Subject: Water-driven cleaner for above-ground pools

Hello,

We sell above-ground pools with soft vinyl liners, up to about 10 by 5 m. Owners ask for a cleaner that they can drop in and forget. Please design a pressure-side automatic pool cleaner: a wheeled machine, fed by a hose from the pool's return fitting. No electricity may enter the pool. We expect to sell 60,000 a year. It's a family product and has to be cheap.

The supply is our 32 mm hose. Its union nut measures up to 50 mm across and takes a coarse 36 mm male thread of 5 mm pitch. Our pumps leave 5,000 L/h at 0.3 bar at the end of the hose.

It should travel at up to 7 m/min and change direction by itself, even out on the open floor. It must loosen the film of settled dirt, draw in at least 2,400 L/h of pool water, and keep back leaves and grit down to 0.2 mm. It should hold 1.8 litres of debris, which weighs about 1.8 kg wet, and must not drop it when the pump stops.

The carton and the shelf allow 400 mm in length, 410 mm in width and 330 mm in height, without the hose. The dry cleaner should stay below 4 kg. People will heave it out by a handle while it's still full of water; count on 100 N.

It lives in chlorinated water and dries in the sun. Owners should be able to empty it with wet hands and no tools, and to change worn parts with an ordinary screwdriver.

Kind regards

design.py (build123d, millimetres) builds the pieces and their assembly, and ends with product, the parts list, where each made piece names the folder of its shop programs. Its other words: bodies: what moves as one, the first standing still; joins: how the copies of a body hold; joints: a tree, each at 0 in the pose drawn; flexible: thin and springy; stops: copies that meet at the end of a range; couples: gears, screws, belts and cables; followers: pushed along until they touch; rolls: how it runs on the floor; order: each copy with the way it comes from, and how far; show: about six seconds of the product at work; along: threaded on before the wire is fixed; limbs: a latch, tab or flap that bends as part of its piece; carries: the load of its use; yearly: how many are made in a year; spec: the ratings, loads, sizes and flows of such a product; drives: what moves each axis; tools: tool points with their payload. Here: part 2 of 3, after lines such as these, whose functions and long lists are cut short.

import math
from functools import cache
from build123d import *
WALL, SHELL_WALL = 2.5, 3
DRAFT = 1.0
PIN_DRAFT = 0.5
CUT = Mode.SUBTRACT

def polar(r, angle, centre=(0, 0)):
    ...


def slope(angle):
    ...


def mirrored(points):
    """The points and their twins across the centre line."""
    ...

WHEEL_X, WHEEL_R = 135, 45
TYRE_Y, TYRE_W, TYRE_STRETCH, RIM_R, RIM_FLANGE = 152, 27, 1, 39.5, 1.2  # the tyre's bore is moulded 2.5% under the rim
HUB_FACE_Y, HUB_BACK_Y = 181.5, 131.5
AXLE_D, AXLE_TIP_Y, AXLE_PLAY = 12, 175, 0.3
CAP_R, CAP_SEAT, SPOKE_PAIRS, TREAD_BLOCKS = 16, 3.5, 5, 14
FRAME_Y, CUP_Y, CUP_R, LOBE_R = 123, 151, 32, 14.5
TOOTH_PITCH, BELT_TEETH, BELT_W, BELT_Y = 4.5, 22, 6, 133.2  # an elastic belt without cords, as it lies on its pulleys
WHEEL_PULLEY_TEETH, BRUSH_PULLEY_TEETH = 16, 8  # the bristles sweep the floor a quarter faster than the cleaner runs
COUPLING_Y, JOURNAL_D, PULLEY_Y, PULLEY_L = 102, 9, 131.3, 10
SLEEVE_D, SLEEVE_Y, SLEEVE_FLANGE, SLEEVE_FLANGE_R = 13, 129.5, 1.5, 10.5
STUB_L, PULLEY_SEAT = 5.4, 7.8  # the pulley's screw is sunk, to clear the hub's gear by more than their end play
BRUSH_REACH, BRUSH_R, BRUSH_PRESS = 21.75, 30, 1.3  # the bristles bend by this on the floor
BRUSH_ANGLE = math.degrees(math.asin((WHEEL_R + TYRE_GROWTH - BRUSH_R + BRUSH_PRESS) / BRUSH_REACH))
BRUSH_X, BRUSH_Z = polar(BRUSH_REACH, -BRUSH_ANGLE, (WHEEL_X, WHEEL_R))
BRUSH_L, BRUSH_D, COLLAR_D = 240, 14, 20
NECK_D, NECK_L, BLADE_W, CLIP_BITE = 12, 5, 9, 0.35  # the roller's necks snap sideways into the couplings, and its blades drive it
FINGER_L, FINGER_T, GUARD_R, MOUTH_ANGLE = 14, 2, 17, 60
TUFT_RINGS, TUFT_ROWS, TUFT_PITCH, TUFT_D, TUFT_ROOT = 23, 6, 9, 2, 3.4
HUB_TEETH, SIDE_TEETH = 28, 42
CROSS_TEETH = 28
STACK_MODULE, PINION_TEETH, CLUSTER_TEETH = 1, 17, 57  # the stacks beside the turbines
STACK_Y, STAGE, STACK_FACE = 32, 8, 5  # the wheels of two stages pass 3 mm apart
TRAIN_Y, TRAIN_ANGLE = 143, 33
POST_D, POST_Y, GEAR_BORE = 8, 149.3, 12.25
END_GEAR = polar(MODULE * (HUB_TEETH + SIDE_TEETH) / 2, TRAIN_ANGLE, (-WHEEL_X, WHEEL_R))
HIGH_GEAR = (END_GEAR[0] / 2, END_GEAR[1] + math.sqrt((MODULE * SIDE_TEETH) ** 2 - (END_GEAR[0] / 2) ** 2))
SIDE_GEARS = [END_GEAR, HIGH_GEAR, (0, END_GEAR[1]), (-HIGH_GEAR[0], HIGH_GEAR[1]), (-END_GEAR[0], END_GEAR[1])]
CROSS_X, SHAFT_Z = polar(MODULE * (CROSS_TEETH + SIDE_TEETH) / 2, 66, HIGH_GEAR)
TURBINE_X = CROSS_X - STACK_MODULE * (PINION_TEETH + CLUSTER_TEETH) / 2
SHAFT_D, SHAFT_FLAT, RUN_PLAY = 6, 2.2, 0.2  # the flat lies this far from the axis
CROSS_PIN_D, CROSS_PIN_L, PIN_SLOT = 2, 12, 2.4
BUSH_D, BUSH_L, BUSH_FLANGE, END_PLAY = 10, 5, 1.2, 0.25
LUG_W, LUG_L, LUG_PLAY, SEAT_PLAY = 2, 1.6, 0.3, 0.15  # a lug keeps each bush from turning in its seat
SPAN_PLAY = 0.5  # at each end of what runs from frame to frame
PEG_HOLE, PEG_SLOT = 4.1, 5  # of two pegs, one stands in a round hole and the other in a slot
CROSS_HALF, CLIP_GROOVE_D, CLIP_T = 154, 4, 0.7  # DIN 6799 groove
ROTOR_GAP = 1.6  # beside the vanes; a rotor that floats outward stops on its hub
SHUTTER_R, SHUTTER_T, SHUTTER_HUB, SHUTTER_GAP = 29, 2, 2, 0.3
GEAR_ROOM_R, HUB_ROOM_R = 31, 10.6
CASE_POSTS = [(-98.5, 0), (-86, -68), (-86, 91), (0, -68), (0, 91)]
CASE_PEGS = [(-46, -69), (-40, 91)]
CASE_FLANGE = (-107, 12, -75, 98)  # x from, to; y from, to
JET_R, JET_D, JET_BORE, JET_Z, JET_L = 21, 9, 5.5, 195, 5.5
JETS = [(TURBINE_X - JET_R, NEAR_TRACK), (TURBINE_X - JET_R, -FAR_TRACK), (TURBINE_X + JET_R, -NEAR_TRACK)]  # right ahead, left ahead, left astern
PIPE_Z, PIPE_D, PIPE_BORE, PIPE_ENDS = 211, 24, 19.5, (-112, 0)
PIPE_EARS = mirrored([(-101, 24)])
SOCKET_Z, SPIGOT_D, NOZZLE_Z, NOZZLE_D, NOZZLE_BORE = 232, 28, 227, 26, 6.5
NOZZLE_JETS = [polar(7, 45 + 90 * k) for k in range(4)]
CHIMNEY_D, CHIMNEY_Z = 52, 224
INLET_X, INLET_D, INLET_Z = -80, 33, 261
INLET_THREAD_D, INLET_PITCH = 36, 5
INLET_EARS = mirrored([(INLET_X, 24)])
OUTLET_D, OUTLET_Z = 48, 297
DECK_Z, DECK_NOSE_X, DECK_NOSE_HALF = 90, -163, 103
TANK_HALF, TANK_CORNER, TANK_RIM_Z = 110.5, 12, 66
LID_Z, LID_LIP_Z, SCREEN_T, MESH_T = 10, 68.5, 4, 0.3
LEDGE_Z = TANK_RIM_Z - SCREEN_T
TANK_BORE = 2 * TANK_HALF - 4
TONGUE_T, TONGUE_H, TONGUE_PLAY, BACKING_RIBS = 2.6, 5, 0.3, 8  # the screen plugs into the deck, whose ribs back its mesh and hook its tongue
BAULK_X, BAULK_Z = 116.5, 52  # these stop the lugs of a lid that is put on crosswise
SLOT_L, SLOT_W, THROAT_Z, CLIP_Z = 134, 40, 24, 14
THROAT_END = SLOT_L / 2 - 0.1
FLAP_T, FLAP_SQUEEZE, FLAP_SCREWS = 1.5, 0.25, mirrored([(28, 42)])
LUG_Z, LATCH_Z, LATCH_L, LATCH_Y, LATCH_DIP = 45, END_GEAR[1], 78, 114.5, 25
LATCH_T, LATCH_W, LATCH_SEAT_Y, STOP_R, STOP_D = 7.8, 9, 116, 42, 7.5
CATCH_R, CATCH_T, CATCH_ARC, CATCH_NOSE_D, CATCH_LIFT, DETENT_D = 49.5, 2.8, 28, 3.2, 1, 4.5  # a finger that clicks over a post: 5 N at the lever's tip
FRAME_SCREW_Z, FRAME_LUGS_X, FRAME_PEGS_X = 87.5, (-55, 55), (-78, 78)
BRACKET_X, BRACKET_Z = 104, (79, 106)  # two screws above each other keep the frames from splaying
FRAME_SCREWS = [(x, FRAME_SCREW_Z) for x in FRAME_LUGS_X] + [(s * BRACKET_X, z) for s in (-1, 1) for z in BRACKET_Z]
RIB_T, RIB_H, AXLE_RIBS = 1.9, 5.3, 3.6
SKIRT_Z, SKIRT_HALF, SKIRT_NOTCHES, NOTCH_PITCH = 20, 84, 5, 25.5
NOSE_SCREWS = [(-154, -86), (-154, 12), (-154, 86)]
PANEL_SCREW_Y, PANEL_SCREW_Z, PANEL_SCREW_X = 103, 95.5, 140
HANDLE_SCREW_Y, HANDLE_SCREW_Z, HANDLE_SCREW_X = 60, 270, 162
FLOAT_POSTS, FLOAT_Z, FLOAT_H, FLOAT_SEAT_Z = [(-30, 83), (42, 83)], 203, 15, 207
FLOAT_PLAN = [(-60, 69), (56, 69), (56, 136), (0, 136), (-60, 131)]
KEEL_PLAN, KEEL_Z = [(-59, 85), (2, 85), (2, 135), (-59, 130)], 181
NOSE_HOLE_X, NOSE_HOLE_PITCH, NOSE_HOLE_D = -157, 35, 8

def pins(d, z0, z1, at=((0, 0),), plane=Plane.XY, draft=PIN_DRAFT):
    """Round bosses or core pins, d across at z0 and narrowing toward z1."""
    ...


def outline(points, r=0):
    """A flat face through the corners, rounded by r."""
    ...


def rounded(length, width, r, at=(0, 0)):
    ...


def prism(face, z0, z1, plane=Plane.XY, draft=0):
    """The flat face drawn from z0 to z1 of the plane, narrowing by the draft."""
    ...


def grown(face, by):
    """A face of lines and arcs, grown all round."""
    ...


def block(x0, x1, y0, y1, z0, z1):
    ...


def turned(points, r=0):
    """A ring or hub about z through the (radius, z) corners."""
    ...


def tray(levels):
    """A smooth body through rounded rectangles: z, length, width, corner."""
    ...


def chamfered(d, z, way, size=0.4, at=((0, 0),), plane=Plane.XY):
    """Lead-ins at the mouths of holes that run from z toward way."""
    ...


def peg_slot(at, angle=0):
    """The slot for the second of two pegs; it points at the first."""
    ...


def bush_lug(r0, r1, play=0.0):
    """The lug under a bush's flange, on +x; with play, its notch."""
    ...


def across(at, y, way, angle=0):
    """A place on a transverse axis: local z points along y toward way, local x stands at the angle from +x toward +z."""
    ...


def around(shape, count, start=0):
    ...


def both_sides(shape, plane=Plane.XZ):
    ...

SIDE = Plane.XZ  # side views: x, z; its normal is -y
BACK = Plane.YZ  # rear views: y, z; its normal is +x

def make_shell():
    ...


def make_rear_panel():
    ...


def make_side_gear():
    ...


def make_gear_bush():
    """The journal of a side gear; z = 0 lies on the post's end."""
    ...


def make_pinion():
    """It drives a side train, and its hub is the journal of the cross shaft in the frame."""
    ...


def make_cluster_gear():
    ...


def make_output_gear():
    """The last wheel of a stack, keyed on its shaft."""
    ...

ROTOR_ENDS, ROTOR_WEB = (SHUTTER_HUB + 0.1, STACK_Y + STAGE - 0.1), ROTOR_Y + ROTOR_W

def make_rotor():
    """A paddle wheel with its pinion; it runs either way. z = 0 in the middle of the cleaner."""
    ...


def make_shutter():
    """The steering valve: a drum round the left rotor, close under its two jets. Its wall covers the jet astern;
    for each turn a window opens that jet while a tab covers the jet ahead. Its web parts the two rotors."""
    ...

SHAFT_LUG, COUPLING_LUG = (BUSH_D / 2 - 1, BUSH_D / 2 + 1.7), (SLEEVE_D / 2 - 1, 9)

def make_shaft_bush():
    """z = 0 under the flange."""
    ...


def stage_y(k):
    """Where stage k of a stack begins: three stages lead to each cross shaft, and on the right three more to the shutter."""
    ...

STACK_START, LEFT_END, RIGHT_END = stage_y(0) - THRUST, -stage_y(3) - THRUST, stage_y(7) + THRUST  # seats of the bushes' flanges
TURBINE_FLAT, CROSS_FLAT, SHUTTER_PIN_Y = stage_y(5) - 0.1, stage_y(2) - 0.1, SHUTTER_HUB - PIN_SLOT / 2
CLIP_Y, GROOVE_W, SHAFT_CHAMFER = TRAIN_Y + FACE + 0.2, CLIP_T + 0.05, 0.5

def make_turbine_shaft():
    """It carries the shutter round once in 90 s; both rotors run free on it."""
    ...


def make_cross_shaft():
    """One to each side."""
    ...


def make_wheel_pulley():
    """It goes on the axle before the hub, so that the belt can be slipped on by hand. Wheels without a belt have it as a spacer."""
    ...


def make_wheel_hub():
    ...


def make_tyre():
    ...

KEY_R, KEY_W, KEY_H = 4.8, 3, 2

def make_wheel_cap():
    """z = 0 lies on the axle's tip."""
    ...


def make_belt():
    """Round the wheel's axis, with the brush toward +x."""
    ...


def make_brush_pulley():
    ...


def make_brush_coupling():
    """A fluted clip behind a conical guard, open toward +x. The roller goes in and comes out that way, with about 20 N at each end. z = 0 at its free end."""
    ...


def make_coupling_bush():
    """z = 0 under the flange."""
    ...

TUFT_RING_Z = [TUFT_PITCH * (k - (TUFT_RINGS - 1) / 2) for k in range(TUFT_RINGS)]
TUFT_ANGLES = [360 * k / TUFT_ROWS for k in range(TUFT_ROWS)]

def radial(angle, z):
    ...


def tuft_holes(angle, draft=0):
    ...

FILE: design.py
@cache
def brush_blank():
    """Rings on a stiff cross of ribs, with a neck and a blade at each end. The mould forms the two rows of holes that lie in its pull."""
    ring, end, collar, neck = 4.2, TUFT_RING_Z[-1] + 2.1, TUFT_PITCH + 2.1, COUPLING_Y + NECK_L
    with BuildPart() as blade:
        add(both_sides(prism(rounded(BLADE_W, BRUSH_L, 1.5), 0, NECK_D, BACK, DRAFT), BACK))
        add(pins(NECK_D - 0.6, neck - 1, BRUSH_L, draft=0), mode=Mode.INTERSECT)
    with BuildPart() as core:
        half = [(COLLAR_D / 2, collar), (BRUSH_D / 2, collar + 0.2), (BRUSH_D / 2, end), (NECK_D / 2, end + 0.1), (NECK_D / 2, neck), (0, neck + 0.3)]
        add(turned([*half, *((r, -z) for r, z in half[::-1])]))
        add(both_sides(blade.part, Plane.XY))
        pockets = [rounded(12, TUFT_PITCH - ring + 0.2, 0, (s * 6.95, z + TUFT_PITCH / 2)) for z in TUFT_RING_Z[:-1] for s in (1, -1)]
        pockets += [rounded(4.6, BRUSH_L / 2 - end - 3, 1, (0, s * (BRUSH_L / 2 + end - 1) / 2)) for s in (1, -1)]
        pockets += [rounded(7.4, neck - end - 0.5, 1, (0, s * (neck + end - 0.9) / 2)) for s in (1, -1)]
        add([p for f in pockets for p in both_sides(prism(f, 11, 1.4, BACK, DRAFT), BACK)], mode=CUT)
        add(tuft_holes(0, PIN_DRAFT) + tuft_holes(180, PIN_DRAFT), mode=CUT)
    return core.part


@cache
def make_brush_core():
    with BuildPart() as core:
        add(brush_blank())
        add([hole for angle in TUFT_ANGLES if angle % 180 for hole in tuft_holes(angle)], mode=CUT)
    return core.part


@cache
def make_tuft_row():
    """One row of tufts, pointing along +x; the floor bends it with 0.4 N."""
    tuft = turned([(0, TUFT_ROOT), (TUFT_D / 2 + 0.045, TUFT_ROOT), (TUFT_D / 2 + 0.045, COLLAR_D / 2), (2.4, BRUSH_R - 0.1), (0, BRUSH_R - 0.1)])
    with BuildPart() as tufts:
        add([tuft.moved(radial(0, z).location) for z in TUFT_RING_Z])
    return tufts.part


# ---------------------------------------------------------------- chassis, tank and latches

AXLES = [(s * WHEEL_X, WHEEL_R) for s in (-1, 1)]
BRUSHES = [(s * BRUSH_X, BRUSH_Z) for s in (-1, 1)]
CROSS_BOSS_Y, SLEEVE_L = TRAIN_Y - SPAN_PLAY - SLEEVE_FLANGE, SLEEVE_Y - FRAME_Y
FRAME_TOP_Y, SKIRT_TOP_Z = 139, 37.5


def frame_outline():
    """Two gear cups and the plate between them, from the side."""
    lower = [(SKIRT_HALF - 12, SKIRT_Z), (SKIRT_HALF, SKIRT_Z + 5), (SKIRT_HALF + 6, 30), (WHEEL_X - 20, 26), (WHEEL_X - 6, 40), (WHEEL_X - 6, 97), (BRACKET_X + 12, BRACKET_Z[1] + 9)]
    upper = [(62, 134), (CROSS_X + 40, 134), (CROSS_X + 14, SHAFT_Z + 14), (CROSS_X - 16, SHAFT_Z + 14)]
    with BuildSketch() as flat:
        Polygon(*lower, *upper, *((-x, z) for x, z in lower[::-1]), align=None)
        with Locations(*AXLES):
            Circle(CUP_R)
        with Locations(*BRUSHES):
            Circle(LOBE_R)
        fillet(flat.vertices(), 4)
    return flat.face()


def frame_recesses(grow=0.0):
    """The two steps in the frame's inner face that give fingers room at the latch."""
    first = outline([(-WHEEL_X + 14, 0), (WHEEL_X - 14, 0), (WHEEL_X - 14, 32), (SKIRT_HALF, 54), (-SKIRT_HALF, 54), (-WHEEL_X + 14, 32)], 4)
    second = rounded(2 * (SKIRT_HALF - WALL), 2 * (SKIRT_TOP_Z - WALL), 2)
    return [prism(grown(f, grow) if grow else f, FRAME_Y - 1 + grow, y + grow, SIDE, DRAFT) for f, y in ((first, 137.5), (second, CUP_Y - WALL))]


def above_frame():
    """What is taken off the frame's rim where the side gears run over it."""
    return prism(outline([(-CUP_Y, 78), (-FRAME_TOP_Y, 84), (-FRAME_TOP_Y, 230), (-220, 230), (-220, 78)]), -220, 220, BACK)


def skirt_notches():
    return [prism(rounded(6.5, 18, 1, (NOTCH_PITCH * (k - (SKIRT_NOTCHES - 1) / 2), SKIRT_Z)), CUP_Y - 6, CUP_Y + 11, SIDE, 3) for k in range(SKIRT_NOTCHES)]


def latch_stops():
    angle = LATCH_DIP - math.degrees(math.asin((LATCH_W + STOP_D) / 2 / STOP_R))
    return [polar(STOP_R, a, (0, LATCH_Z)) for a in (180 + angle, -angle)]


CATCH_NOSE_R = CATCH_R + 0.2
DETENT_R = CATCH_NOSE_R - (CATCH_NOSE_D + DETENT_D) / 2 + CATCH_LIFT


def detents():
    """The posts that the latches' fingers lie behind when locked."""
    touch = (CATCH_NOSE_D + DETENT_D) / 2
    angle = LATCH_DIP - CATCH_ARC + math.degrees(math.acos((CATCH_NOSE_R**2 + DETENT_R**2 - touch**2) / (2 * CATCH_NOSE_R * DETENT_R)))
    return [polar(DETENT_R, a, (0, LATCH_Z)) for a in (180 + angle, -angle)]


@cache
def make_left_frame():
    face, floor = frame_outline(), FRAME_Y + WALL
    with BuildPart() as room:
        add(prism(grown(face, -WALL), CUP_Y, floor, SIDE, DRAFT))
        add(frame_recesses(WALL), mode=CUT)
        ribs = [rounded(RIB_T, 220, 0, (s * x, 100)) for x in (WHEEL_X - AXLE_RIBS, 114, END_GEAR[0], HIGH_GEAR[0]) for s in (1, -1)] + [rounded(RIB_T, 220, 0, (0, 100))]
        ribs += [rounded(RIB_T, 2 * CUP_R, 0, (s * (WHEEL_X + AXLE_RIBS), WHEEL_R + CUP_R)) for s in (1, -1)]
        ribs += [rounded(BRUSH_REACH, RIB_T, 0).moved(Location(((x + u) / 2, (z + v) / 2, 0), math.copysign(BRUSH_ANGLE, -x))) for (x, z), (u, v) in zip(AXLES, BRUSHES)]
        ribs += [rounded(400, RIB_T, 0, (0, z)) for z in (WHEEL_R, END_GEAR[1], HIGH_GEAR[1])]
        add([prism(rib, floor, floor + RIB_H, SIDE, PIN_DRAFT) for rib in ribs], mode=CUT)
    with BuildPart() as skirt:
        steps = [(SKIRT_HALF - 12.7 + 4 * (k // 2), SKIRT_Z + 0.3 + 1.6 * ((k + 1) // 2)) for k in range(7)]
        half = [*steps, (SKIRT_HALF - 0.7, SKIRT_TOP_Z - 1), (SKIRT_HALF - 3.2, SKIRT_TOP_Z - 1), (SKIRT_HALF - 3.2, SKIRT_Z + 7), (SKIRT_HALF - 13.5, SKIRT_Z + 3)]
        add(prism(outline([*half, *((-x, z) for x, z in half[::-1])]), CUP_Y, 177, SIDE, PIN_DRAFT))
        with BuildSketch():
            with BuildLine():
                edge = Spline((-90, -165.4), (-55, -170.7), (0, -173.6), (50, -174.4), (90, -173.4))
                Polyline(edge @ 1, (90, 0), (-90, 0), edge @ 0)
            make_face()
        extrude(amount=60, both=True, mode=Mode.INTERSECT)
    with BuildPart() as frame:
        add(prism(face, CUP_Y, FRAME_Y, SIDE, DRAFT))
        add([room.part, above_frame()], mode=CUT)
        add(frame_recesses(), mode=CUT)
        add(skirt.part)
        # stub axles, bearing seats and gear posts
        add(pins(15, FRAME_Y + 1, HUB_BACK_Y - AXLE_PLAY, AXLES, SIDE) + pins(17.6, FRAME_Y + 1, SLEEVE_Y, BRUSHES, SIDE) + pins(17.8, FRAME_Y + 1, CROSS_BOSS_Y, [(CROSS_X, SHAFT_Z)], SIDE))
        add(pins(2 * SLEEVE_FLANGE_R + 1, SLEEVE_Y, BELT_Y, BRUSHES, SIDE, 0), mode=CUT)
        add(pins(AXLE_D, HUB_BACK_Y - AXLE_PLAY, AXLE_TIP_Y, AXLES, SIDE) + pins(POST_D + 0.35, FRAME_Y + 1, POST_Y, SIDE_GEARS, SIDE))
        for size in ((18, 1.9), (1.9, 18)):
            add([prism(rounded(*size, 0, at), FRAME_Y + 1, TRAIN_Y - 0.3, SIDE, PIN_DRAFT) for at in SIDE_GEARS])
        # inner face: latch pivot, its stops, and pegs into the deck
        add(pins(8, FRAME_Y, LATCH_SEAT_Y, [(0, LATCH_Z)], SIDE) + pins(STOP_D, FRAME_Y, LATCH_SEAT_Y + 2, latch_stops(), SIDE) + pins(4, FRAME_Y, FRAME_Y - 4, [(x, FRAME_SCREW_Z) for x in FRAME_PEGS_X], SIDE, 2))
        add(pins(DETENT_D, FRAME_Y, LATCH_SEAT_Y + 2, detents(), SIDE))
        add(pins(7.2, FRAME_Y, 154.5, AXLES, SIDE), mode=CUT)  # the axles are cored from behind
        add(pins(4.8, FRAME_Y, 128.5, [at for at in SIDE_GEARS if at[0]], SIDE), mode=CUT)
        add(pins(4.5, AXLE_TIP_Y, 157, AXLES, SIDE) + pins(2.9, POST_Y, 130.5, SIDE_GEARS, SIDE) + pins(3.4, LATCH_SEAT_Y, 128.8, [(0, LATCH_Z)], SIDE) + pins(STOP_D - 4.2, LATCH_SEAT_Y + 2, FRAME_Y, latch_stops(), SIDE), mode=CUT)
        add([prism(rounded(KEY_W, 3, 0, (x, z + s * (KEY_R + 0.7))), AXLE_TIP_Y, AXLE_TIP_Y - KEY_H, SIDE) for x, z in AXLES for s in (1, -1)], mode=CUT)
        add(pins(SLEEVE_D + SEAT_PLAY, FRAME_Y, SLEEVE_Y, BRUSHES, SIDE, 0) + pins(SLEEVE_D + SEAT_PLAY, CROSS_BOSS_Y, CROSS_BOSS_Y - SLEEVE_L, [(CROSS_X, SHAFT_Z)], SIDE, 0), mode=CUT)
        notches = [across(at, -SLEEVE_Y, -1, 90) * bush_lug(*COUPLING_LUG, LUG_PLAY) for at in BRUSHES]
        add([*notches, across((CROSS_X, SHAFT_Z), -CROSS_BOSS_Y, -1) * bush_lug(*COUPLING_LUG, LUG_PLAY)], mode=CUT)
        add(pins(SLEEVE_D + 0.8, FRAME_Y, CROSS_BOSS_Y - SLEEVE_L, [(CROSS_X, SHAFT_Z)], SIDE), mode=CUT)
        add(pins(3.9, FRAME_Y, floor, FRAME_SCREWS, SIDE, 0), mode=CUT)
        # slots round the axles drain the cups
        slots = [rounded(length, 3.5, 1.7).moved(Location((*polar(r, 90 + s * a, at), 0), 90 + s * a)) for s, at in zip((-1, 1), AXLES) for a, r, length in ((-45, 14, 8), (45, 14, 8), (130, 11.5, 5))]
        add([prism(slot, FRAME_Y, floor, SIDE) for slot in slots] + skirt_notches(), mode=CUT)
    return frame.part


@cache
def make_right_frame():
    with BuildPart() as frame:
        add(make_left_frame().mirror(Plane.XZ))
    return frame.part


DECK_TOP, POST_TOP = DECK_Z + WALL, SHAFT_Z - WALL


def chimney(grow=0.0):
    """The bore of the riser, or with grow its outside."""
    return pins(CHIMNEY_D - 2 * (WALL - grow), CHIMNEY_Z, DECK_Z, draft=-PIN_DRAFT)[0]


def tank_room():
    """The suction chamber over the screen, between the ribs that back the mesh. Their ends are notched for the screen's tongue."""
    inside = TANK_BORE - 2 * (TONGUE_T + 2 * TONGUE_PLAY)
    with BuildPart() as notch:
        add(block(-200, 200, -200, 200, 0, TANK_RIM_Z + TONGUE_H + 0.5))
        add(prism(rounded(inside, inside, 0), TANK_RIM_Z + 0.4, DECK_Z, draft=-2), mode=CUT)
    with BuildPart() as ribs:
        add(around(prism(rounded(100, RIB_T, 0, (CHIMNEY_D / 2 + 50, 0)), DECK_Z, TANK_RIM_Z, draft=PIN_DRAFT), BACKING_RIBS, 180 / BACKING_RIBS))
        add(notch.part, mode=CUT)
    return prism(rounded(TANK_BORE, TANK_BORE, TANK_CORNER - 2.3), TANK_RIM_Z, DECK_Z, draft=0.8) - ribs.part


def deck_side_holes():
    front, rear = ((x, FRAME_SCREW_Z) for x in FRAME_PEGS_X)
    holes = pins(2.8, FRAME_Y, TANK_HALF + 0.5, FRAME_SCREWS, SIDE) + pins(PEG_HOLE, FRAME_Y, TANK_HALF + 0.5, [front], SIDE) + [prism(peg_slot(rear), FRAME_Y, TANK_HALF + 0.5, SIDE, PIN_DRAFT)]
    return holes + [prism(rounded(3.8, BRACKET_Z[1] - BRACKET_Z[0] - 7.5, 1, (s * BRACKET_X, sum(BRACKET_Z) / 2)), FRAME_Y, TANK_HALF + 0.5, SIDE, PIN_DRAFT) for s in (1, -1)]


def deck_rear_holes():
    return pins(2.8, PANEL_SCREW_X, PANEL_SCREW_X - 12, [(s * PANEL_SCREW_Y, PANEL_SCREW_Z) for s in (1, -1)], BACK)


@cache
def make_deck():
    size = 2 * TANK_HALF + 0.7
    with BuildPart() as deck:
        with BuildSketch(Plane.XY.offset(DECK_Z)):
            RectangleRounded(size, size, TANK_CORNER)
            nose = [(DECK_NOSE_X, 45), (DECK_NOSE_X + 3, 85), (DECK_NOSE_X + 7, DECK_NOSE_HALF), (-90, DECK_NOSE_HALF)]
            Polygon(*nose[::-1], *((x, -y) for x, y in nose), align=None)
            with Locations(*mirrored([(-79.5, FRAME_Y - 12), (79.5, FRAME_Y - 12)])):
                Rectangle(63, 24)
            with Locations(*mirrored([(PANEL_SCREW_X - 20, PANEL_SCREW_Y - 3)])):
                Rectangle(40, 20)
            with Locations((TANK_HALF, 0)):
                RectangleRounded(2 * (BAULK_X + 3 - TANK_HALF), 20, 2)
        extrude(amount=WALL)
        add(prism(rounded(size, size, TANK_CORNER), DECK_Z, TANK_RIM_Z, draft=0.8))
        # a bracket at each corner for the side frames, and a rib across from one to the other
        for z in (BRACKET_Z[0] - 4.5, BRACKET_Z[1] + 4.5):
            add([prism(rounded(8.6, 18, 0, (x, y)), DECK_Z, z, draft=PIN_DRAFT) & block(-200, 200, -FRAME_Y, FRAME_Y, 0, 200) for x, y in mirrored([(s * BRACKET_X, TANK_HALF + 7) for s in (1, -1)])])
        add([prism(rounded(2.2, 2 * TANK_HALF, 0, (s * BRACKET_X, 0)), DECK_TOP, BRACKET_Z[1] + 3, draft=PIN_DRAFT) for s in (1, -1)])
        add(tank_room(), mode=CUT)
        for s in (1, -1):
            add(prism(rounded(WALL, 14, 1, (s * BAULK_X, 0)), DECK_Z, BAULK_Z, draft=PIN_DRAFT))
            add(prism(rounded(BAULK_X - TANK_HALF, RIB_T, 0, (s * (BAULK_X + TANK_HALF) / 2, 0)), DECK_Z, LID_LIP_Z + 3, draft=PIN_DRAFT))
        # lugs for the side frames and the rear panel
        for x in FRAME_LUGS_X + FRAME_PEGS_X:
            lug = outline([(x - 4.2, DECK_Z + 1), (x - 4, FRAME_SCREW_Z - 4), (x + 4, FRAME_SCREW_Z - 4), (x + 4.2, DECK_Z + 1)])
            add(both_sides(prism(lug.fillet_2d(3.5, lug.vertices().group_by(Axis.Y)[0]), FRAME_Y, TANK_HALF - 1.8, SIDE)))
        lug = prism(rounded(18, 8.4, 1, (PANEL_SCREW_X - 6, PANEL_SCREW_Y)), DECK_TOP, PANEL_SCREW_Z + 4, draft=DRAFT)
        add(both_sides(lug & block(0, PANEL_SCREW_X, 0, 200, 0, 200)))
        ribs = [rounded(40, 2.2, 0, (PANEL_SCREW_X - 33, PANEL_SCREW_Y + s * 2.6)) for s in (1, -1)]  # they carry the lift on the handle to the tank's wall
        add([r for rib in ribs for r in both_sides(prism(rib, DECK_TOP, PANEL_SCREW_Z + 4, draft=DRAFT))])
        # riser, ribs and the posts of the drive
        add([chimney(WALL), *pins(9, POST_TOP, DECK_TOP, CASE_POSTS, draft=-1.5)])
        add(around(prism(rounded(82, 1.7, 0, (66, 0)), DECK_TOP, DECK_TOP + 7, draft=DRAFT), 8))
        notch = outline([(-PIPE_D / 2 - 0.5, CHIMNEY_Z + 1), (-PIPE_D / 2 - 0.1, PIPE_Z), (PIPE_D / 2 + 0.1, PIPE_Z), (PIPE_D / 2 + 0.5, CHIMNEY_Z + 1)])
        add([chimney(), prism(notch, -40, 0, BACK), *pins(PIPE_D + 0.2, -40, 0, [(0, PIPE_Z)], BACK, 0)], mode=CUT)
        add(pins(8.3, DECK_Z, POST_TOP - 15.5, CASE_POSTS, draft=1.5) + pins(2.9, POST_TOP, POST_TOP - 13, CASE_POSTS), mode=CUT)
        # nose plate: drain slots and screw holes
        add([prism(rounded(24, 3.6, 1.7, (-137, y)), DECK_Z, DECK_TOP) for _, y in mirrored([(0, mid + side) for mid in (18, 53, 86) for side in (-6, 6)])], mode=CUT)
        add(pins(4.6, DECK_Z, DECK_TOP, NOSE_SCREWS, draft=0) + pins(4, DECK_Z, DECK_TOP, mirrored([(NOSE_SCREWS[0][0] + 2, 45)]), draft=0), mode=CUT)
        add(pins(4, DECK_Z, DECK_TOP, [(DECK_NOSE_X + max(abs(y) - 45, 0) * 0.075, y) for y in (NOSE_HOLE_PITCH * k for k in (-2, -1, 1, 2))], draft=0), mode=CUT)
        add([h for hole in deck_side_holes() for h in both_sides(hole)] + deck_rear_holes(), mode=CUT)
    return deck.part


def lid_marks():
    """An arrow between a shut and an open padlock shows which way each latch swings."""
    half = [(-42, 0), (-32, 4.5), (-32, 1.8), (32, 1.8), (32, 4.5), (42, 0)]
    arrow = outline([*half, *((x, -y) for x, y in half[-2:0:-1])])
    with BuildSketch() as marks:
        with Locations((-57, 0), (57, 7)):
            SlotOverall(13, 9)
            SlotOverall(10, 6, mode=CUT)
        with Locations((-52, 0), (62, 0)):
            Rectangle(10, 13)
        add(arrow)
    return [m for f in marks.faces() for m in around(prism(f.moved(Pos(0, -77)), LID_Z, LID_Z + 0.4), 2)]


@cache
def make_tank_lid():
    lip, floor = 2 * TANK_HALF + 0.8, LID_Z + WALL
    with BuildPart() as lid:
        add(tray([(LID_Z, 172, 180, 14), (13.5, 190, 195, 15), (22, 203, 205, 15), (40, 210, 211, 13), (LEDGE_Z - WALL, 213, 213, 10)]))
        add(prism(rounded(lip + 2 * WALL, lip + 2 * WALL, TANK_CORNER + 3), LEDGE_Z, LEDGE_Z - WALL, draft=DRAFT))
        add(prism(rounded(lip + 2 * WALL, lip + 2 * WALL, TANK_CORNER + 3), LEDGE_Z, LID_LIP_Z, draft=2))
        fin = outline([(-2.1, LEDGE_Z), (-1.75, LUG_Z), (1.75, LUG_Z), (2.1, LEDGE_Z)])
        lug = prism(fin.fillet_2d(1.7, fin.vertices().group_by(Axis.Y)[0]), 104.5, 121, SIDE)
        add(both_sides(lug & prism(rounded(20, 2 * (LATCH_Y + 4.9), 0), LEDGE_Z, LUG_Z - 1, draft=DRAFT)))
        add(tray([(floor, 171, 179, 13.5), (15.8, 187.5, 192.5, 14), (23.2, 198.5, 200.5, 13), (40.5, 205, 206, 10.5), (LEDGE_Z, 208.2, 208.2, 7.6)]), mode=CUT)
        add(prism(rounded(lip + 0.6, lip + 0.6, TANK_CORNER + 0.7), LID_LIP_Z, LEDGE_Z, draft=2.5), mode=CUT)
        add(prism(rounded(lip + 2.6, lip + 2.6, TANK_CORNER + 1.7), LID_LIP_Z, LID_LIP_Z - 2, draft=35), mode=CUT)  # lead-in for the screen
        # collar of the intake, with a ledge at each end for the throat's clips
        add(prism(rounded(SLOT_W + 5, SLOT_L + 6.5, 3), floor - 1, THROAT_Z, draft=DRAFT))
        add([prism(rounded(SLOT_W + 0.3, SLOT_L + 0.3, 1), LID_Z, THROAT_Z, draft=PIN_DRAFT), prism(rounded(22, SLOT_L + 2.8, 0), LID_Z, CLIP_Z, draft=DRAFT)], mode=CUT)
        add([prism(rounded(SLOT_W + 9, 10, 0), LID_Z, LID_Z + 1.2), *lid_marks()], mode=CUT)
        add([prism(rounded(SLOT_W + 6, 5, 0, at), LID_Z, LID_Z + 1.2) for at in mirrored([(0, 49)])], mode=CUT)
        add([prism(rounded(9, 3, 0.5, (-SLOT_W / 2 - x, y)), LID_Z, LID_Z + 1.2) for x, y in ((13, 0), *mirrored([(9, 33)]))], mode=CUT)
    return lid.part


THROAT_TOP = THROAT_Z + WALL
STRIP_Z = THROAT_TOP + FLAP_T - FLAP_SQUEEZE
FLAP_ENDS, FLAP_HALF, FLAP_CORNER, FLAP_HOLE = (-SLOT_W / 2 - 3, FLAP_SCREWS[0][0] + 7), SLOT_L / 2, 3, 6


def clip_slits():
    return [block(x, x + 1.5, SLOT_L / 2 - 2.45, SLOT_L / 2, LID_Z + 0.5, THROAT_Z - 1) for x in (-10.5, 9)]


def clip_reliefs():
    """They thin the clips' arms to 1.1 mm."""
    return both_sides(block(-9, 9, THROAT_END - 0.7, SLOT_L / 2, CLIP_Z - 0.1, THROAT_Z - 1))

@cache
def make_intake_throat():
    end, low = THROAT_END, LID_Z + 0.5
    with BuildPart() as throat:
        add(prism(rounded(SLOT_W - 0.4, SLOT_L + 4, 0), THROAT_Z, low, draft=PIN_DRAFT))
        add(block(-SLOT_W / 2 - 4, FLAP_SCREWS[0][0] + 5, -end, end, THROAT_Z, THROAT_TOP))
        add(block(-50, 50, -end, end, 0, 50), mode=Mode.INTERSECT)
        add(prism(rounded(SLOT_W - 3.8, SLOT_L - 3.8, 1), THROAT_TOP, low, draft=PIN_DRAFT), mode=CUT)
        add(pins(6.4, THROAT_Z, THROAT_Z - 7, FLAP_SCREWS) + pins(FLAP_HOLE - 0.4, THROAT_TOP, STRIP_Z, FLAP_SCREWS))  # the strip is screwed down on collars
        add(both_sides(prism(rounded(SLOT_W - 2, 2.2, 0, (0, 14)), low, THROAT_TOP, draft=DRAFT)))
        add(prism(rounded(2.2, 28, 0), low + 1, THROAT_TOP, draft=DRAFT))
        add([prism(rounded(4, 3, 0, at), low + 1, THROAT_TOP, draft=DRAFT) for at in mirrored([(SLOT_W / 2 - 3, 42), (3 - SLOT_W / 2, 42)])])
        # a clip at each end, with a ribbed tab that 12 N press back
        add([b for slit in clip_slits() for b in both_sides(slit)], mode=CUT)
        clip = outline([(end - 0.5, CLIP_Z - 0.1), (end + 0.9, CLIP_Z - 0.1), (end + 0.9, CLIP_Z - 0.9), (end, low), (end - 9, low), (end - 9, low + 1.8), (end - 0.5, low + 1.8)])
        add(both_sides(prism(clip, -9, 9, BACK)))
        add(clip_reliefs(), mode=CUT)
        add([b for k in (3, 5.5) for b in both_sides(block(-9, 9, end - k - 1.2, end - k, low, low + 0.4))], mode=CUT)
        add(pins(2.35, STRIP_Z, THROAT_Z - 5.3, FLAP_SCREWS, draft=0), mode=CUT)
    return throat.part


@cache
def make_flap():
    with BuildPart() as flap:
        add(prism(rounded(FLAP_ENDS[1] - FLAP_ENDS[0], 2 * FLAP_HALF, FLAP_CORNER, (sum(FLAP_ENDS) / 2, 0)), 0, FLAP_T))
        add(pins(FLAP_HOLE, 0, FLAP_T, FLAP_SCREWS, draft=0), mode=CUT)
    return flap.part


@cache
def make_flap_strip():
    with BuildPart() as strip:
        add(prism(rounded(9, SLOT_L - 2, 2, (FLAP_SCREWS[0][0], 0)), 0, WALL))
        add(pins(3.2, 0, WALL, FLAP_SCREWS, draft=0), mode=CUT)
    return strip.part


SCREEN_SIZE, SCREEN_BAR, MESH_SIZE, MESH_CORNER = 2 * TANK_HALF - 0.2, 11, 214, 9


@cache
def make_screen_mesh():
    """Woven polyester with 0.15 mm openings; z = 0 in its middle."""
    with BuildPart() as mesh:
        add(prism(rounded(MESH_SIZE, MESH_SIZE, MESH_CORNER), -MESH_T / 2, MESH_T / 2))
    return mesh.part


@cache
def make_screen_frame():
    size, corner, top = TANK_BORE - 2 * TONGUE_PLAY, TANK_CORNER - 2.3 - TONGUE_PLAY, SCREEN_T / 2 + TONGUE_H
    with BuildPart() as tongue:
        add(prism(rounded(size, size, corner), SCREEN_T / 2, top, draft=12))
        add(prism(rounded(size - 2 * TONGUE_T, size - 2 * TONGUE_T, corner - TONGUE_T), SCREEN_T / 2, top, draft=-2), mode=CUT)
    with BuildPart() as frame:
        with BuildSketch():
            RectangleRounded(SCREEN_SIZE, SCREEN_SIZE, TANK_CORNER)
            RectangleRounded(SCREEN_SIZE - 2 * SCREEN_BAR, SCREEN_SIZE - 2 * SCREEN_BAR, 5, mode=CUT)
        extrude(amount=SCREEN_T / 2, both=True)
        add(tongue.part)
        add(both_sides(prism(rounded(2.2, 30, 1, (SCREEN_SIZE / 2 - SCREEN_BAR + 1.4, 0)), -SCREEN_T / 2, -SCREEN_T / 2 - 7, draft=DRAFT), BACK))  # finger tabs
        add(make_screen_mesh(), mode=CUT)
    return frame.part


@cache
def make_latch():
    """A cam lever as seen from outside, locked; the lid's lug lies straight below its pivot."""
    lever, hold, plate = 180 + LATCH_DIP, LATCH_Z - LUG_Z, LATCH_T - WALL
    track = [(lever - 6, hold + 2.6), (lever + 22, hold + 1.1), (258, hold)]  # angle, radius

    def cam(out):
        with BuildSketch() as flat:
            with BuildLine():
                ramp = ThreePointArc(*(polar(r + out, a) for a, r in track))
                dwell = ThreePointArc(*(polar(hold + out, a) for a in (258, 275, 292)))
                Polyline(dwell @ 1, (0, 0), ramp @ 0)
            make_face()
        return flat.face()

    arm = rounded(LATCH_L - hold - 3, LATCH_W, 2, ((LATCH_L + hold + 3) / 2, 0)).rotate(Axis.Z, lever)
    pad = rounded(LATCH_W - 5, LATCH_W, 1.5, (LATCH_L - 2, LATCH_W / 2)).rotate(Axis.Z, lever)
    with BuildPart() as catch:
        with BuildSketch(Plane.XZ.rotated((0, 0, lever - CATCH_ARC - 2.5))):
            Polygon((CATCH_R + 0.05, 0), (CATCH_R + CATCH_T - 0.05, 0), (CATCH_R + CATCH_T, plate), (CATCH_R + CATCH_T, LATCH_T), (CATCH_R, LATCH_T), (CATCH_R, plate), align=None)
        revolve(axis=Axis.Z, revolution_arc=CATCH_ARC - 1)
        nose = [polar(CATCH_NOSE_R, lever - CATCH_ARC)]
        add(pins(CATCH_NOSE_D, plate, 0, nose) + pins(CATCH_NOSE_D, plate, LATCH_T, nose, draft=0))
    with BuildPart() as latch:
        add([prism(face, plate, 0, draft=PIN_DRAFT) for face in (cam(3.4), arm, pad)] + [catch.part])
        add(prism(grown(cam(-1), 1) + Face(Wire.make_circle(hold - 1)), 0, plate), mode=CUT)
        add(prism(rounded(LATCH_L - hold - 8.5, LATCH_W - 4.4, 1, ((LATCH_L + hold + 4.1) / 2, 0)).rotate(Axis.Z, lever), 0, plate, draft=DRAFT), mode=CUT)
        with BuildSketch(Plane.XY.offset(plate)):
            add([cam(3.4), arm, pad])
            Circle(11)
        extrude(amount=WALL, dir=(0, 0, 1))
        add(pins(14, plate, LATCH_SEAT_Y - LATCH_Y))
        add(pins(8.25, 0, LATCH_T, draft=0) + chamfered(8.25, LATCH_T, -1), mode=CUT)
    return latch.part


# ---------------------------------------------------------------- turbine case and water ways

TURBINE, CROSS = (TURBINE_X, SHAFT_Z), (CROSS_X, SHAFT_Z)
CASE_BUSHES = [(TURBINE, LEFT_END, 1), (TURBINE, RIGHT_END, -1), (CROSS, -STACK_START, -1), (CROSS, STACK_START, 1)]
SEAT_R, SEAT_L = (BUSH_D + SEAT_PLAY) / 2, BUSH_L + 0.4
# Each room of the case: x of its first and last axis, radius, y from, to
GEAR_ROOMS = [(TURBINE_X, CROSS_X, GEAR_ROOM_R, LEFT_END, -STACK_START), (TURBINE_X, CROSS_X, GEAR_ROOM_R, STACK_START, stage_y(6) + END_PLAY)]
CASE_ROOMS = [
    (TURBINE_X, TURBINE_X, SHUTTER_R + SHUTTER_GAP, -ROTOR_WEB - ROTOR_GAP, ROTOR_WEB + ROTOR_GAP), *GEAR_ROOMS,
    (TURBINE_X, TURBINE_X, HUB_ROOM_R, -STACK_Y, RIGHT_END), (CROSS_X, CROSS_X, HUB_ROOM_R, -stage_y(4) - END_PLAY, -stage_y(2)),
    (TURBINE_X, TURBINE_X, SEAT_R, LEFT_END - SEAT_L, RIGHT_END + SEAT_L),
    (CROSS_X, CROSS_X, SEAT_R, -stage_y(1), SEAT_L - STACK_START), (CROSS_X, CROSS_X, SEAT_R, STACK_START - SEAT_L, stage_y(1))]
CASE_EXITS = [(CROSS_X, CROSS_X, SHAFT_D / 2 + 0.6, y0, y1) for y0, y1 in ((CASE_FLANGE[2] + WALL, -stage_y(2)), (stage_y(2), CASE_FLANGE[3] - WALL))]


def case_rooms(way, grow=0.0, rooms=CASE_ROOMS + CASE_EXITS, past=0.0):
    """The rooms on one side of the split."""
    solids = []
    for x0, x1, r, y0, y1 in rooms:
        with BuildSketch() as side:
            with Locations(((x0 + x1) / 2, SHAFT_Z)):
                SlotCenterToCenter(x1 - x0, 2 * (r + grow)) if x1 > x0 else Circle(r + grow)
        ends = prism(rounded(300, y1 - y0 + 2 * (grow + past), 0, (x0, (y0 + y1) / 2)), SHAFT_Z, SHAFT_Z + way * (r + grow + 1), draft=0.6)
        solids.append(prism(side.face(), -120, 120, SIDE) & ends)
    return solids


def case_half(way):
    x0, x1, y0, y1 = CASE_FLANGE
    with BuildSketch() as flange:
        add(rounded(x1 - x0, y1 - y0, 4, ((x0 + x1) / 2, (y0 + y1) / 2)))
        with Locations((CHIMNEY_D / 2, 0)):
            SlotCenterToCenter(CHIMNEY_D, CHIMNEY_D + 2.6, mode=CUT)  # round the riser
    with BuildPart() as half:
        add(prism(flange.face(), SHAFT_Z, SHAFT_Z + way * WALL))
        add(case_rooms(way, WALL))
        add(case_rooms(way, rooms=CASE_ROOMS) + case_rooms(way, rooms=CASE_EXITS, past=2 * WALL), mode=CUT)
        add([across(*place) * bush_lug(*SHAFT_LUG, LUG_PLAY) for place in CASE_BUSHES], mode=CUT)
        vents = [((TURBINE_X + CROSS_X) / 2, (y0 + y1) / 2) for *_, y0, y1 in GEAR_ROOMS]  # air out at the top, water out at the bottom
        add(pins(4, SHAFT_Z + way * (GEAR_ROOM_R - 1), SHAFT_Z + way * (GEAR_ROOM_R + 4), vents), mode=CUT)
        add(pins(3.9, SHAFT_Z - WALL, SHAFT_Z + WALL, CASE_POSTS, draft=0), mode=CUT)
    return half.part


def exhaust():
    return prism(rounded(36, 2 * ROTOR_WEB - 2, 4, (TURBINE_X, 0)), SHAFT_Z - 40, SHAFT_Z - 15, draft=3)


@cache
def make_turbine_base():
    seats = [CASE_POSTS[1], CASE_POSTS[-1]]
    with BuildPart() as base:
        add(case_half(-1))
        add(pins(13, POST_TOP, POST_TOP - 3, seats, draft=DRAFT))
        add(pins(9.4, POST_TOP - 3, POST_TOP, seats, draft=2) + [exhaust()], mode=CUT)
        add([prism(peg_slot(CASE_PEGS[0], bearing(*CASE_PEGS)), POST_TOP, SHAFT_Z), *pins(PEG_HOLE, POST_TOP, SHAFT_Z, CASE_PEGS[1:], draft=0)], mode=CUT)
    return base.part


EAR_Z, SMALL_CORD, LARGE_CORD = PIPE_Z - WALL, 1.5, 2


def jet_bores():
    """The three nozzles: a bell mouth, then a bore that narrows to the wall of the rotors' room."""
    top = JET_Z + JET_L
    return pins(JET_BORE + 0.3, top, SHAFT_Z + 10, JETS) + pins(JET_BORE + 1.4, top, top - 2, JETS, draft=18)


@cache
def make_turbine_cover():
    with BuildPart() as cover:
        add(case_half(1))
        add(pins(JET_D + 4, JET_Z, SHAFT_Z + 1, JETS, draft=-PIN_DRAFT) + pins(8.4, EAR_Z, SHAFT_Z + 1, PIPE_EARS, draft=-PIN_DRAFT) + pins(4, SHAFT_Z, POST_TOP, CASE_PEGS, draft=3))
        add([turned([(0, 0), (JET_D / 2, 0), (JET_D / 2 - 0.04, JET_L - 0.8), (JET_D / 2 - 0.4, JET_L), (0, JET_L)]).moved(Pos(*at, JET_Z)) for at in JETS])
        add([case_rooms(1, rooms=CASE_ROOMS[:1])[0], *jet_bores()], mode=CUT)
        add(pins(4.8, SHAFT_Z, EAR_Z - 14.5, PIPE_EARS) + pins(2.9, EAR_Z, EAR_Z - 12, PIPE_EARS), mode=CUT)
    return cover.part


def pipe_bore():
    """The long bore of the distributor, open at the nose."""
    length = PIPE_ENDS[1] - PIPE_ENDS[0]
    r = PIPE_BORE / 2 - length * slope(PIN_DRAFT)
    with BuildSketch() as half:
        with BuildLine():
            end = ThreePointArc(*(polar(r, a, (PIPE_ENDS[1], 0)) for a in (0, 45, 90)))
            Polyline(end @ 1, (PIPE_ENDS[0], PIPE_BORE / 2), (PIPE_ENDS[0], 0), end @ 0)
        make_face()
    return Solid.revolve(half.face(), 360, Axis.X).moved(Pos(Z=PIPE_Z))


def inlet_bore():
    return pins(SPIGOT_D + 0.2, SOCKET_Z, PIPE_Z - 10, [(INLET_X, 0)])[0]


@cache
def make_distributor():
    with BuildPart() as pipe:
        with BuildSketch(Plane.XY.offset(PIPE_Z)):
            with BuildLine():
                end = ThreePointArc(*(polar(PIPE_D / 2, a, (PIPE_ENDS[1], 0)) for a in (0, 45, 90)))
                Polyline(end @ 1, (PIPE_ENDS[0], PIPE_D / 2), (PIPE_ENDS[0], 0), end @ 0)
            make_face()
        revolve(axis=Axis((0, 0, PIPE_Z), (1, 0, 0)))
        add(prism(rounded(35, 60, 5, (-90.5, 0)), EAR_Z, PIPE_Z))
        for d, top, x in ((35.6, SOCKET_Z, INLET_X), (NOZZLE_D + 5.2, NOZZLE_Z, PIPE_ENDS[1])):
            add(pins(d, PIPE_Z, top, [(x, 0)], draft=DRAFT) + pins(d, PIPE_Z, PIPE_Z - 12.5, [(x, 0)], draft=5))
        add(pins(JET_D + 6, PIPE_Z, JET_Z, JETS) + pins(8.2, PIPE_Z, SOCKET_Z, INLET_EARS))
        add(prism(rounded(1.9, 46, 0, (INLET_X, 0)), PIPE_Z, SOCKET_Z - 4, draft=PIN_DRAFT))
        add(pipe_bore(), mode=CUT)
        add([inlet_bore(), *pins(NOZZLE_D + 0.15, NOZZLE_Z, PIPE_Z - 10, [(PIPE_ENDS[1], 0)]), *pins(JET_D + 0.4, JET_Z, EAR_Z, JETS)], mode=CUT)
        # O-ring seats, for a squeeze of a fifth
        add(pins(SPIGOT_D + 1.6 * LARGE_CORD, SOCKET_Z, SOCKET_Z - 2.7, [(INLET_X, 0)], draft=DRAFT) + pins(JET_D + 1.6 * SMALL_CORD, JET_Z, JET_Z + 2, JETS, draft=DRAFT), mode=CUT)
        add(pins(3.9, EAR_Z, PIPE_Z, PIPE_EARS, draft=0) + pins(2.9, SOCKET_Z, SOCKET_Z - 12, INLET_EARS) + pins(4.4, EAR_Z, SOCKET_Z - 14, INLET_EARS), mode=CUT)
    return pipe.part


@cache
def make_pipe_plug():
    r = PIPE_BORE / 2 - 0.04
    with BuildPart() as plug:
        add(turned([(0, -2), (PIPE_D / 2, -2), (PIPE_D / 2, 0), (r, 0), (r - 0.05, 4.6), (r - 0.45, 5), (r - 1.8, 5), (r - 1.9, 0), (0, 0)]))
    return plug.part


@cache
def make_venturi_nozzle():
    """Four jets of 6.9 m/s. The mixing tube is short, so they leave it as a fast core, with most of their 6.3 N."""
    r = NOZZLE_D / 2
    with BuildPart() as nozzle:
        add(turned([(r - 1.7, -5), (r - 0.45, -5), (r - 0.02, -4.5), (r + 0.03, 0), (r + 2.3, 0), (r + 2.3, WALL), (0, WALL), (0, 0), (r - 1.8, 0)]))
        add(pins(NOZZLE_BORE, 0, WALL, NOZZLE_JETS) + chamfered(NOZZLE_BORE, 0, 1, 0.6, NOZZLE_JETS), mode=CUT)
    return nozzle.part


INLET_COLLAR = 4


@cache
def make_inlet():
    """z = 0 under the flange."""
    r, top, crest, spigot = INLET_D / 2, INLET_Z - SOCKET_Z, INLET_THREAD_D / 2, SPIGOT_D / 2
    start = top - 3.4 - 2 * INLET_PITCH
    with BuildPart() as thread:
        rib = Plane.XZ.from_local_coords(outline([(r - 0.4, start - 1.7), (crest, start - 0.55), (crest, start + 0.55), (r - 0.4, start + 1.7)]))
        turn = Solid.sweep(rib, Wire([Edge.make_helix(INLET_PITCH, INLET_PITCH, r, (0, 0, start))]), is_frenet=True)
        add([turn, turn.moved(Pos(Z=INLET_PITCH))])
        with BuildSketch():
            Ellipse(r - 0.6, crest + 2.5)  # the thread runs out where the mould splits
        extrude(amount=top, mode=Mode.INTERSECT)
    with BuildPart() as inlet:
        add([*pins(2 * crest + 2, 0, WALL, draft=2), prism(rounded(15, 2 * INLET_EARS[0][1] + 10, 4.5), 0, WALL, draft=2)])
        add(turned([(0, -8), (spigot - 0.6, -8), (spigot - 0.08, -7.2), (spigot, 0), (crest + 0.3, 0), (crest + 0.2, INLET_COLLAR), (r, INLET_COLLAR + 0.2), (r, top - 0.5), (r - 0.5, top), (0, top)]))
        add(thread.part)
        add(turned([(0, -8), (spigot - 2.2, -8), (spigot - 2, 1), (r - 2.2, 4), (r - 1.9, top), (0, top)]), mode=CUT)
        add(pins(3.9, 0, WALL, [(0, y) for _, y in INLET_EARS], draft=0), mode=CUT)
    return inlet.part


OUTLET_SOCKET_R = CHIMNEY_D / 2 + 2.6


@cache
def make_outlet_tube():
    """The mixing tube of the venturi; its socket slips onto the riser, and the shell keeps it there."""
    r, seat, waist = OUTLET_D / 2, CHIMNEY_D / 2 + 0.12, 246
    with BuildPart() as tube:
        add(turned([(seat + 0.6, PIPE_Z), (OUTLET_SOCKET_R, PIPE_Z), (OUTLET_SOCKET_R - 0.3, CHIMNEY_Z + 2), (r + 2, CHIMNEY_Z + 3), (r + 0.3, waist), (r - 0.2, OUTLET_Z - 0.5), (r - 0.6, OUTLET_Z),
                    (r - 2.3, OUTLET_Z), (r - 1.8, waist), (seat - 2.4, CHIMNEY_Z), (seat, CHIMNEY_Z), (seat + 0.11, PIPE_Z + 0.6)]))
        add(both_sides(prism(rounded(2.2, 4.8, 0, (0, r + 1.7)), CHIMNEY_Z + 1, 265, draft=PIN_DRAFT)))  # they end just under the crown
        add(pins(PIPE_D + 0.2, -40, 0, [(0, PIPE_Z)], BACK, 0), mode=CUT)
    return tube.part


def float_block():
    """The two floats leave the cleaner about 1.7 N heavy under water; their keels lie under the drive's weight, so all four tyres bear alike."""
    with BuildPart() as foam:
        add(prism(outline(FLOAT_PLAN, 10), FLOAT_Z, FLOAT_Z + FLOAT_H, draft=3))
        fillet(foam.edges().group_by(Axis.Z)[-1], 3)
        add(prism(outline(KEEL_PLAN, 10), FLOAT_Z, KEEL_Z, draft=3))
        add(pins(9.2, FLOAT_Z + FLOAT_H, FLOAT_Z, FLOAT_POSTS, draft=DRAFT) + pins(14, KEEL_Z, FLOAT_SEAT_Z, FLOAT_POSTS, draft=DRAFT), mode=CUT)
    return foam.part


@cache
def make_right_float():
    return float_block()


@cache
def make_left_float():
    with BuildPart() as foam:
        add(float_block().mirror(Plane.XZ))
    return foam.part


# ---------------------------------------------------------------- standard parts


@cache
def make_screw(d, length):
    """A stainless pan-head screw for plastics, with cross recess."""
    head, high = 0.95 * d, 0.83 * d
    with BuildPart() as screw:
        with BuildSketch(Plane.XZ):
            with BuildLine():
                dome = ThreePointArc((head, 0.5 * high), (0.62 * head, 0.87 * high), (0, high))
                Polyline(dome @ 1, (0, -length), (0.1 * d, -length), (d / 2, 0.8 * d - length), (d / 2, 0), (head, 0), dome @ 0)
            make_face()
        revolve(axis=Axis.Z)
        add(around(prism(outline([(-0.62 * head, high + 0.1), (0.62 * head, high + 0.1), (0.2 * head, 0.3 * high), (-0.2 * head, 0.3 * high)]), -0.1 * d, 0.1 * d, SIDE), 4)[:2], mode=CUT)
    return screw.part


@cache
def make_washer(bore, d, thick):
    with BuildPart() as washer:
        with BuildSketch():
            Circle(d / 2)
            Circle(bore / 2, mode=CUT)
        extrude(amount=thick)
    return washer.part


@cache
def make_spring_washer():
    """Bowed; z = 0 lies on the latch."""
    thick, rise = 0.3, FRAME_Y - LATCH_Y - LATCH_T + 0.2
    with BuildPart() as washer:
        with BuildSketch(Plane.XZ):
            with BuildLine():
                low, high = (ThreePointArc((-8.1, rise - thick + z), (0, z), (8.1, rise - thick + z)) for z in (-0.1, thick - 0.1))
                Line(low @ 0, high @ 0)
                Line(low @ 1, high @ 1)
            make_face()
        extrude(amount=9, both=True)
        add(turned([(4.2, -1), (8, -1), (8, 2), (4.2, 2)]), mode=Mode.INTERSECT)
    return washer.part


@cache
def make_cross_pin():
    with BuildPart() as pin:
        add(pins(CROSS_PIN_D, 0, CROSS_PIN_L, draft=0))
        chamfer(pin.edges().filter_by(GeomType.CIRCLE), 0.2)
    return pin.part


@cache
def make_e_clip():
    with BuildPart() as clip:
        with BuildSketch():
            Circle(4.5)
            Circle(CLIP_GROOVE_D / 2, mode=CUT)
            Polygon((0, 1.7), (1.4, 1.7), (5, 1.2), (5, -1.2), (1.4, -1.7), (0, -1.7), align=None, mode=CUT)
        extrude(amount=CLIP_T)
    return clip.part


@cache
def make_o_ring(bore, cord):
    with BuildPart() as ring:
        Torus((bore + cord) / 2, cord / 2)
    return ring.part


# ---------------------------------------------------------------- assembly

SIDES = {"left": -1, "right": 1}
ENDS = {"front": 0, "rear": 1}
CORNERS = [(end, side) for side in SIDES for end in ENDS]


def bearing(a, b):
    return math.degrees(math.atan2(b[1] - a[1], b[0] - a[0]))


def meshed(angle, at, teeth, other_at, other_teeth):
    """The angle at which a second gear meshes with one that stands at the angle."""
    line = bearing(at, other_at)
    return line + 180 + 180 / other_teeth + (line - angle) * teeth / other_teeth


def stage_axis(k):
    """The gears of a stack run on the two shafts in turn; the rotor is stage -1."""
    return TURBINE if k % 2 else CROSS


SHUTTER_ANGLE = 29
DRIVE_STAGE, TIMER_STAGE = 2, 5
STAGE_ANGLES = {TIMER_STAGE: SHUTTER_ANGLE}
for stage in range(TIMER_STAGE, -1, -1):
    STAGE_ANGLES[stage - 1] = meshed(STAGE_ANGLES[stage], stage_axis(stage), CLUSTER_TEETH, stage_axis(stage - 1), PINION_TEETH) % 360
CLUSTER_STAGES = [("left", 0), ("left", 1), ("right", 0), ("right", 1), ("right", 3), ("right", 4)]
OUTPUT_STAGES = [("left", DRIVE_STAGE), ("right", DRIVE_STAGE), ("right", TIMER_STAGE)]
CROSS_ANGLE = STAGE_ANGLES[DRIVE_STAGE]
GEAR_ANGLES = {1: meshed(CROSS_ANGLE, CROSS, CROSS_TEETH, HIGH_GEAR, SIDE_TEETH)}
GEAR_DRIVERS = {0: 1, 2: 1, 3: 2, 4: 3}
for gear, driver in GEAR_DRIVERS.items():
    GEAR_ANGLES[gear] = meshed(GEAR_ANGLES[driver], SIDE_GEARS[driver], SIDE_TEETH, SIDE_GEARS[gear], SIDE_TEETH)
WHEEL_GEARS = (0, 4)
BELT_ANGLES = [bearing(axle, brush) for axle, brush in zip(AXLES, BRUSHES)]
BELT_CORNERS = [("front", "left"), ("rear", "right")]  # one belt to a roller, since the two sides turn each by itself
MOUTH_ANGLES = [180 + MOUTH_ANGLE, -MOUTH_ANGLE]


def wheel_angle(end):
    """The wheel meshes with its side gear, turned on by whole teeth until its pulley meets the belt's teeth."""
    gear, groove = WHEEL_GEARS[end], 360 / WHEEL_PULLEY_TEETH
    first = meshed(GEAR_ANGLES[gear], SIDE_GEARS[gear], SIDE_TEETH, AXLES[end], HUB_TEETH)
    return min((first + 360 * k / HUB_TEETH for k in range(HUB_TEETH)), key=lambda a: abs((a - BELT_ANGLES[end]) % groove - groove / 2))


def at_stage(side, k):
    return across(stage_axis(k), SIDES[side] * stage_y(k), SIDES[side], STAGE_ANGLES[k])


def at_wheels(y, turned_with=lambda end: 0, axes=AXLES, corners=CORNERS):
    return [across(axes[ENDS[end]], SIDES[side] * y, SIDES[side], turned_with(ENDS[end])) for end, side in corners]


def at_brushes(y):
    """The brushes stand with the floor between two rows of tufts, and the couplings open downward and outward."""
    return at_wheels(y, MOUTH_ANGLES.__getitem__, BRUSHES)


def at_gears(y):
    return [across(at, s * y, s, GEAR_ANGLES[k]) for s in SIDES.values() for k, at in enumerate(SIDE_GEARS)]


def from_below(at, z):
    return Location((*at, z), (180, 0, 0))


def from_behind(x, y, z):
    return BACK.offset(x).location * Pos(y, z)


TUFT_PLACES = [place * Rot(Z=angle) for place in at_brushes(0)[:2] for angle in TUFT_ANGLES]

if __name__ == "__main__":
    st29, st29_short, st35, st35_long, st42, st55 = (make_screw(*size) for size in ((2.9, 16), (2.9, 9.5), (3.5, 13), (3.5, 16), (4.2, 13), (5.5, 19)))
    assembly = Compound(children=[
        Location() * make_deck(),  # Deck-1
        Location() * make_shell(),  # Shell-1
        Location() * make_rear_panel(),  # Rear panel-1
        Location() * make_left_frame(),  # Left frame-1
        Location() * make_right_frame(),  # Right frame-1
        *[across(at, s * (FRAME_Y + WALL), s) * st35 for s in SIDES.values() for at in FRAME_SCREWS],  # Frame screw
        *[from_below(at, DECK_Z) * st42 for at in NOSE_SCREWS],  # Nose screw
        *[from_behind(x + WALL, s * y, z) * st35 for x, y, z in ((HANDLE_SCREW_X, HANDLE_SCREW_Y, HANDLE_SCREW_Z), (PANEL_SCREW_X, PANEL_SCREW_Y, PANEL_SCREW_Z)) for s in SIDES.values()],  # Panel screw
        Location() * make_left_float(),  # Left float-1
        Location() * make_right_float(),  # Right float-1
        *[from_below(at, FLOAT_SEAT_Z) * make_washer(4.3, 12, 1) for at in mirrored(FLOAT_POSTS)],  # Float washer
        *[from_below(at, FLOAT_SEAT_Z - 1) * st42 for at in mirrored(FLOAT_POSTS)],  # Float screw
        Location() * make_turbine_base(),  # Turbine base-1
        Location() * make_turbine_cover(),  # Turbine cover-1
        *[Pos(*at, SHAFT_Z + WALL) * st35_long for at in CASE_POSTS],  # Case screw
        *[across(*place) * make_shaft_bush() for place in CASE_BUSHES],  # Shaft bush
        across(TURBINE, 0, 1, SHUTTER_ANGLE) * make_turbine_shaft(),  # Turbine shaft-1
        across(TURBINE, SHUTTER_PIN_Y, 1, SHUTTER_ANGLE) * Location((-CROSS_PIN_L / 2, 0, 0), (0, 90, 0)) * make_cross_pin(),  # Cross pin-1
        across(TURBINE, 0, -1, SHUTTER_ANGLE) * make_shutter(),  # Shutter-1
        *[across(TURBINE, 0, s, STAGE_ANGLES[-1]) * make_rotor() for s in SIDES.values()],  # Rotor
        *[at_stage(*stage) * make_cluster_gear() for stage in CLUSTER_STAGES],  # Cluster gear
        *[at_stage(*stage) * make_output_gear() for stage in OUTPUT_STAGES],  # Output gear
        *[across(CROSS, 0, s, CROSS_ANGLE) * make_cross_shaft() for s in SIDES.values()],  # Cross shaft
        *[across(CROSS, s * TRAIN_Y, s, CROSS_ANGLE) * make_pinion() for s in SIDES.values()],  # Pinion
        *[across(CROSS, s * (CLIP_Y + 0.02), s, -90) * make_e_clip() for s in SIDES.values()],  # E-clip
        *[Pos(*at, JET_Z + 1) * make_o_ring(JET_D, SMALL_CORD) for at in JETS],  # Jet O-ring
        Location() * make_distributor(),  # Distributor-1
        *[Pos(*at, PIPE_Z) * st35 for at in PIPE_EARS],  # Distributor screw
        from_behind(PIPE_ENDS[0], 0, PIPE_Z) * make_pipe_plug(),  # Pipe plug-1
        Pos(PIPE_ENDS[1], 0, NOZZLE_Z) * make_venturi_nozzle(),  # Venturi nozzle-1
        Pos(INLET_X, 0, SOCKET_Z - 1.35) * make_o_ring(SPIGOT_D, LARGE_CORD),  # Inlet O-ring-1
        Pos(INLET_X, 0, SOCKET_Z) * make_inlet(),  # Inlet-1
        *[Pos(*at, SOCKET_Z + WALL) * st35 for at in INLET_EARS],  # Inlet screw
        Location() * make_outlet_tube(),  # Outlet tube-1
        *[place * make_side_gear() for place in at_gears(TRAIN_Y)],  # Side gear
        *[place * make_gear_bush() for place in at_gears(POST_Y)],  # Gear bush
        *[place * st35 for place in at_gears(POST_Y + 2)],  # Gear screw
        *[place * make_wheel_pulley() for place in at_wheels(HUB_BACK_Y, wheel_angle)],  # Wheel pulley
        *[place * make_wheel_hub() for place in at_wheels(HUB_BACK_Y, wheel_angle)],  # Wheel hub
        *[place * make_tyre() for place in at_wheels(TYRE_Y, wheel_angle)],  # Tyre
        *[place * make_wheel_cap() for place in at_wheels(AXLE_TIP_Y)],  # Wheel cap
        *[place * st55 for place in at_wheels(AXLE_TIP_Y + CAP_SEAT)],  # Wheel screw
        *[place * make_belt() for place in at_wheels(BELT_Y, BELT_ANGLES.__getitem__, corners=BELT_CORNERS)],  # Belt
        *[place * make_coupling_bush() for place in at_wheels(SLEEVE_Y, lambda end: 90, BRUSHES) + [across(CROSS, s * CROSS_BOSS_Y, s) for s in SIDES.values()]],  # Coupling bush
        *[place * make_brush_coupling() for place in at_brushes(COUPLING_Y)],  # Brush coupling
        *[place * make_brush_pulley() for place in at_brushes(PULLEY_Y)],  # Brush pulley
        *[place * st29 for place in at_brushes(PULLEY_Y + PULLEY_SEAT)],  # Pulley screw
        *[place * make_brush_core() for place in at_brushes(0)[:2]],  # Brush core
        *[place * make_tuft_row() for place in TUFT_PLACES],  # Tuft row
        *[Rot(Z=turn) * across((0, LATCH_Z), -LATCH_Y, -1) * make_latch() for turn in (0, 180)],  # Latch
        *[across((0, LATCH_Z), s * (LATCH_Y + LATCH_T), s) * make_spring_washer() for s in SIDES.values()],  # Wave washer
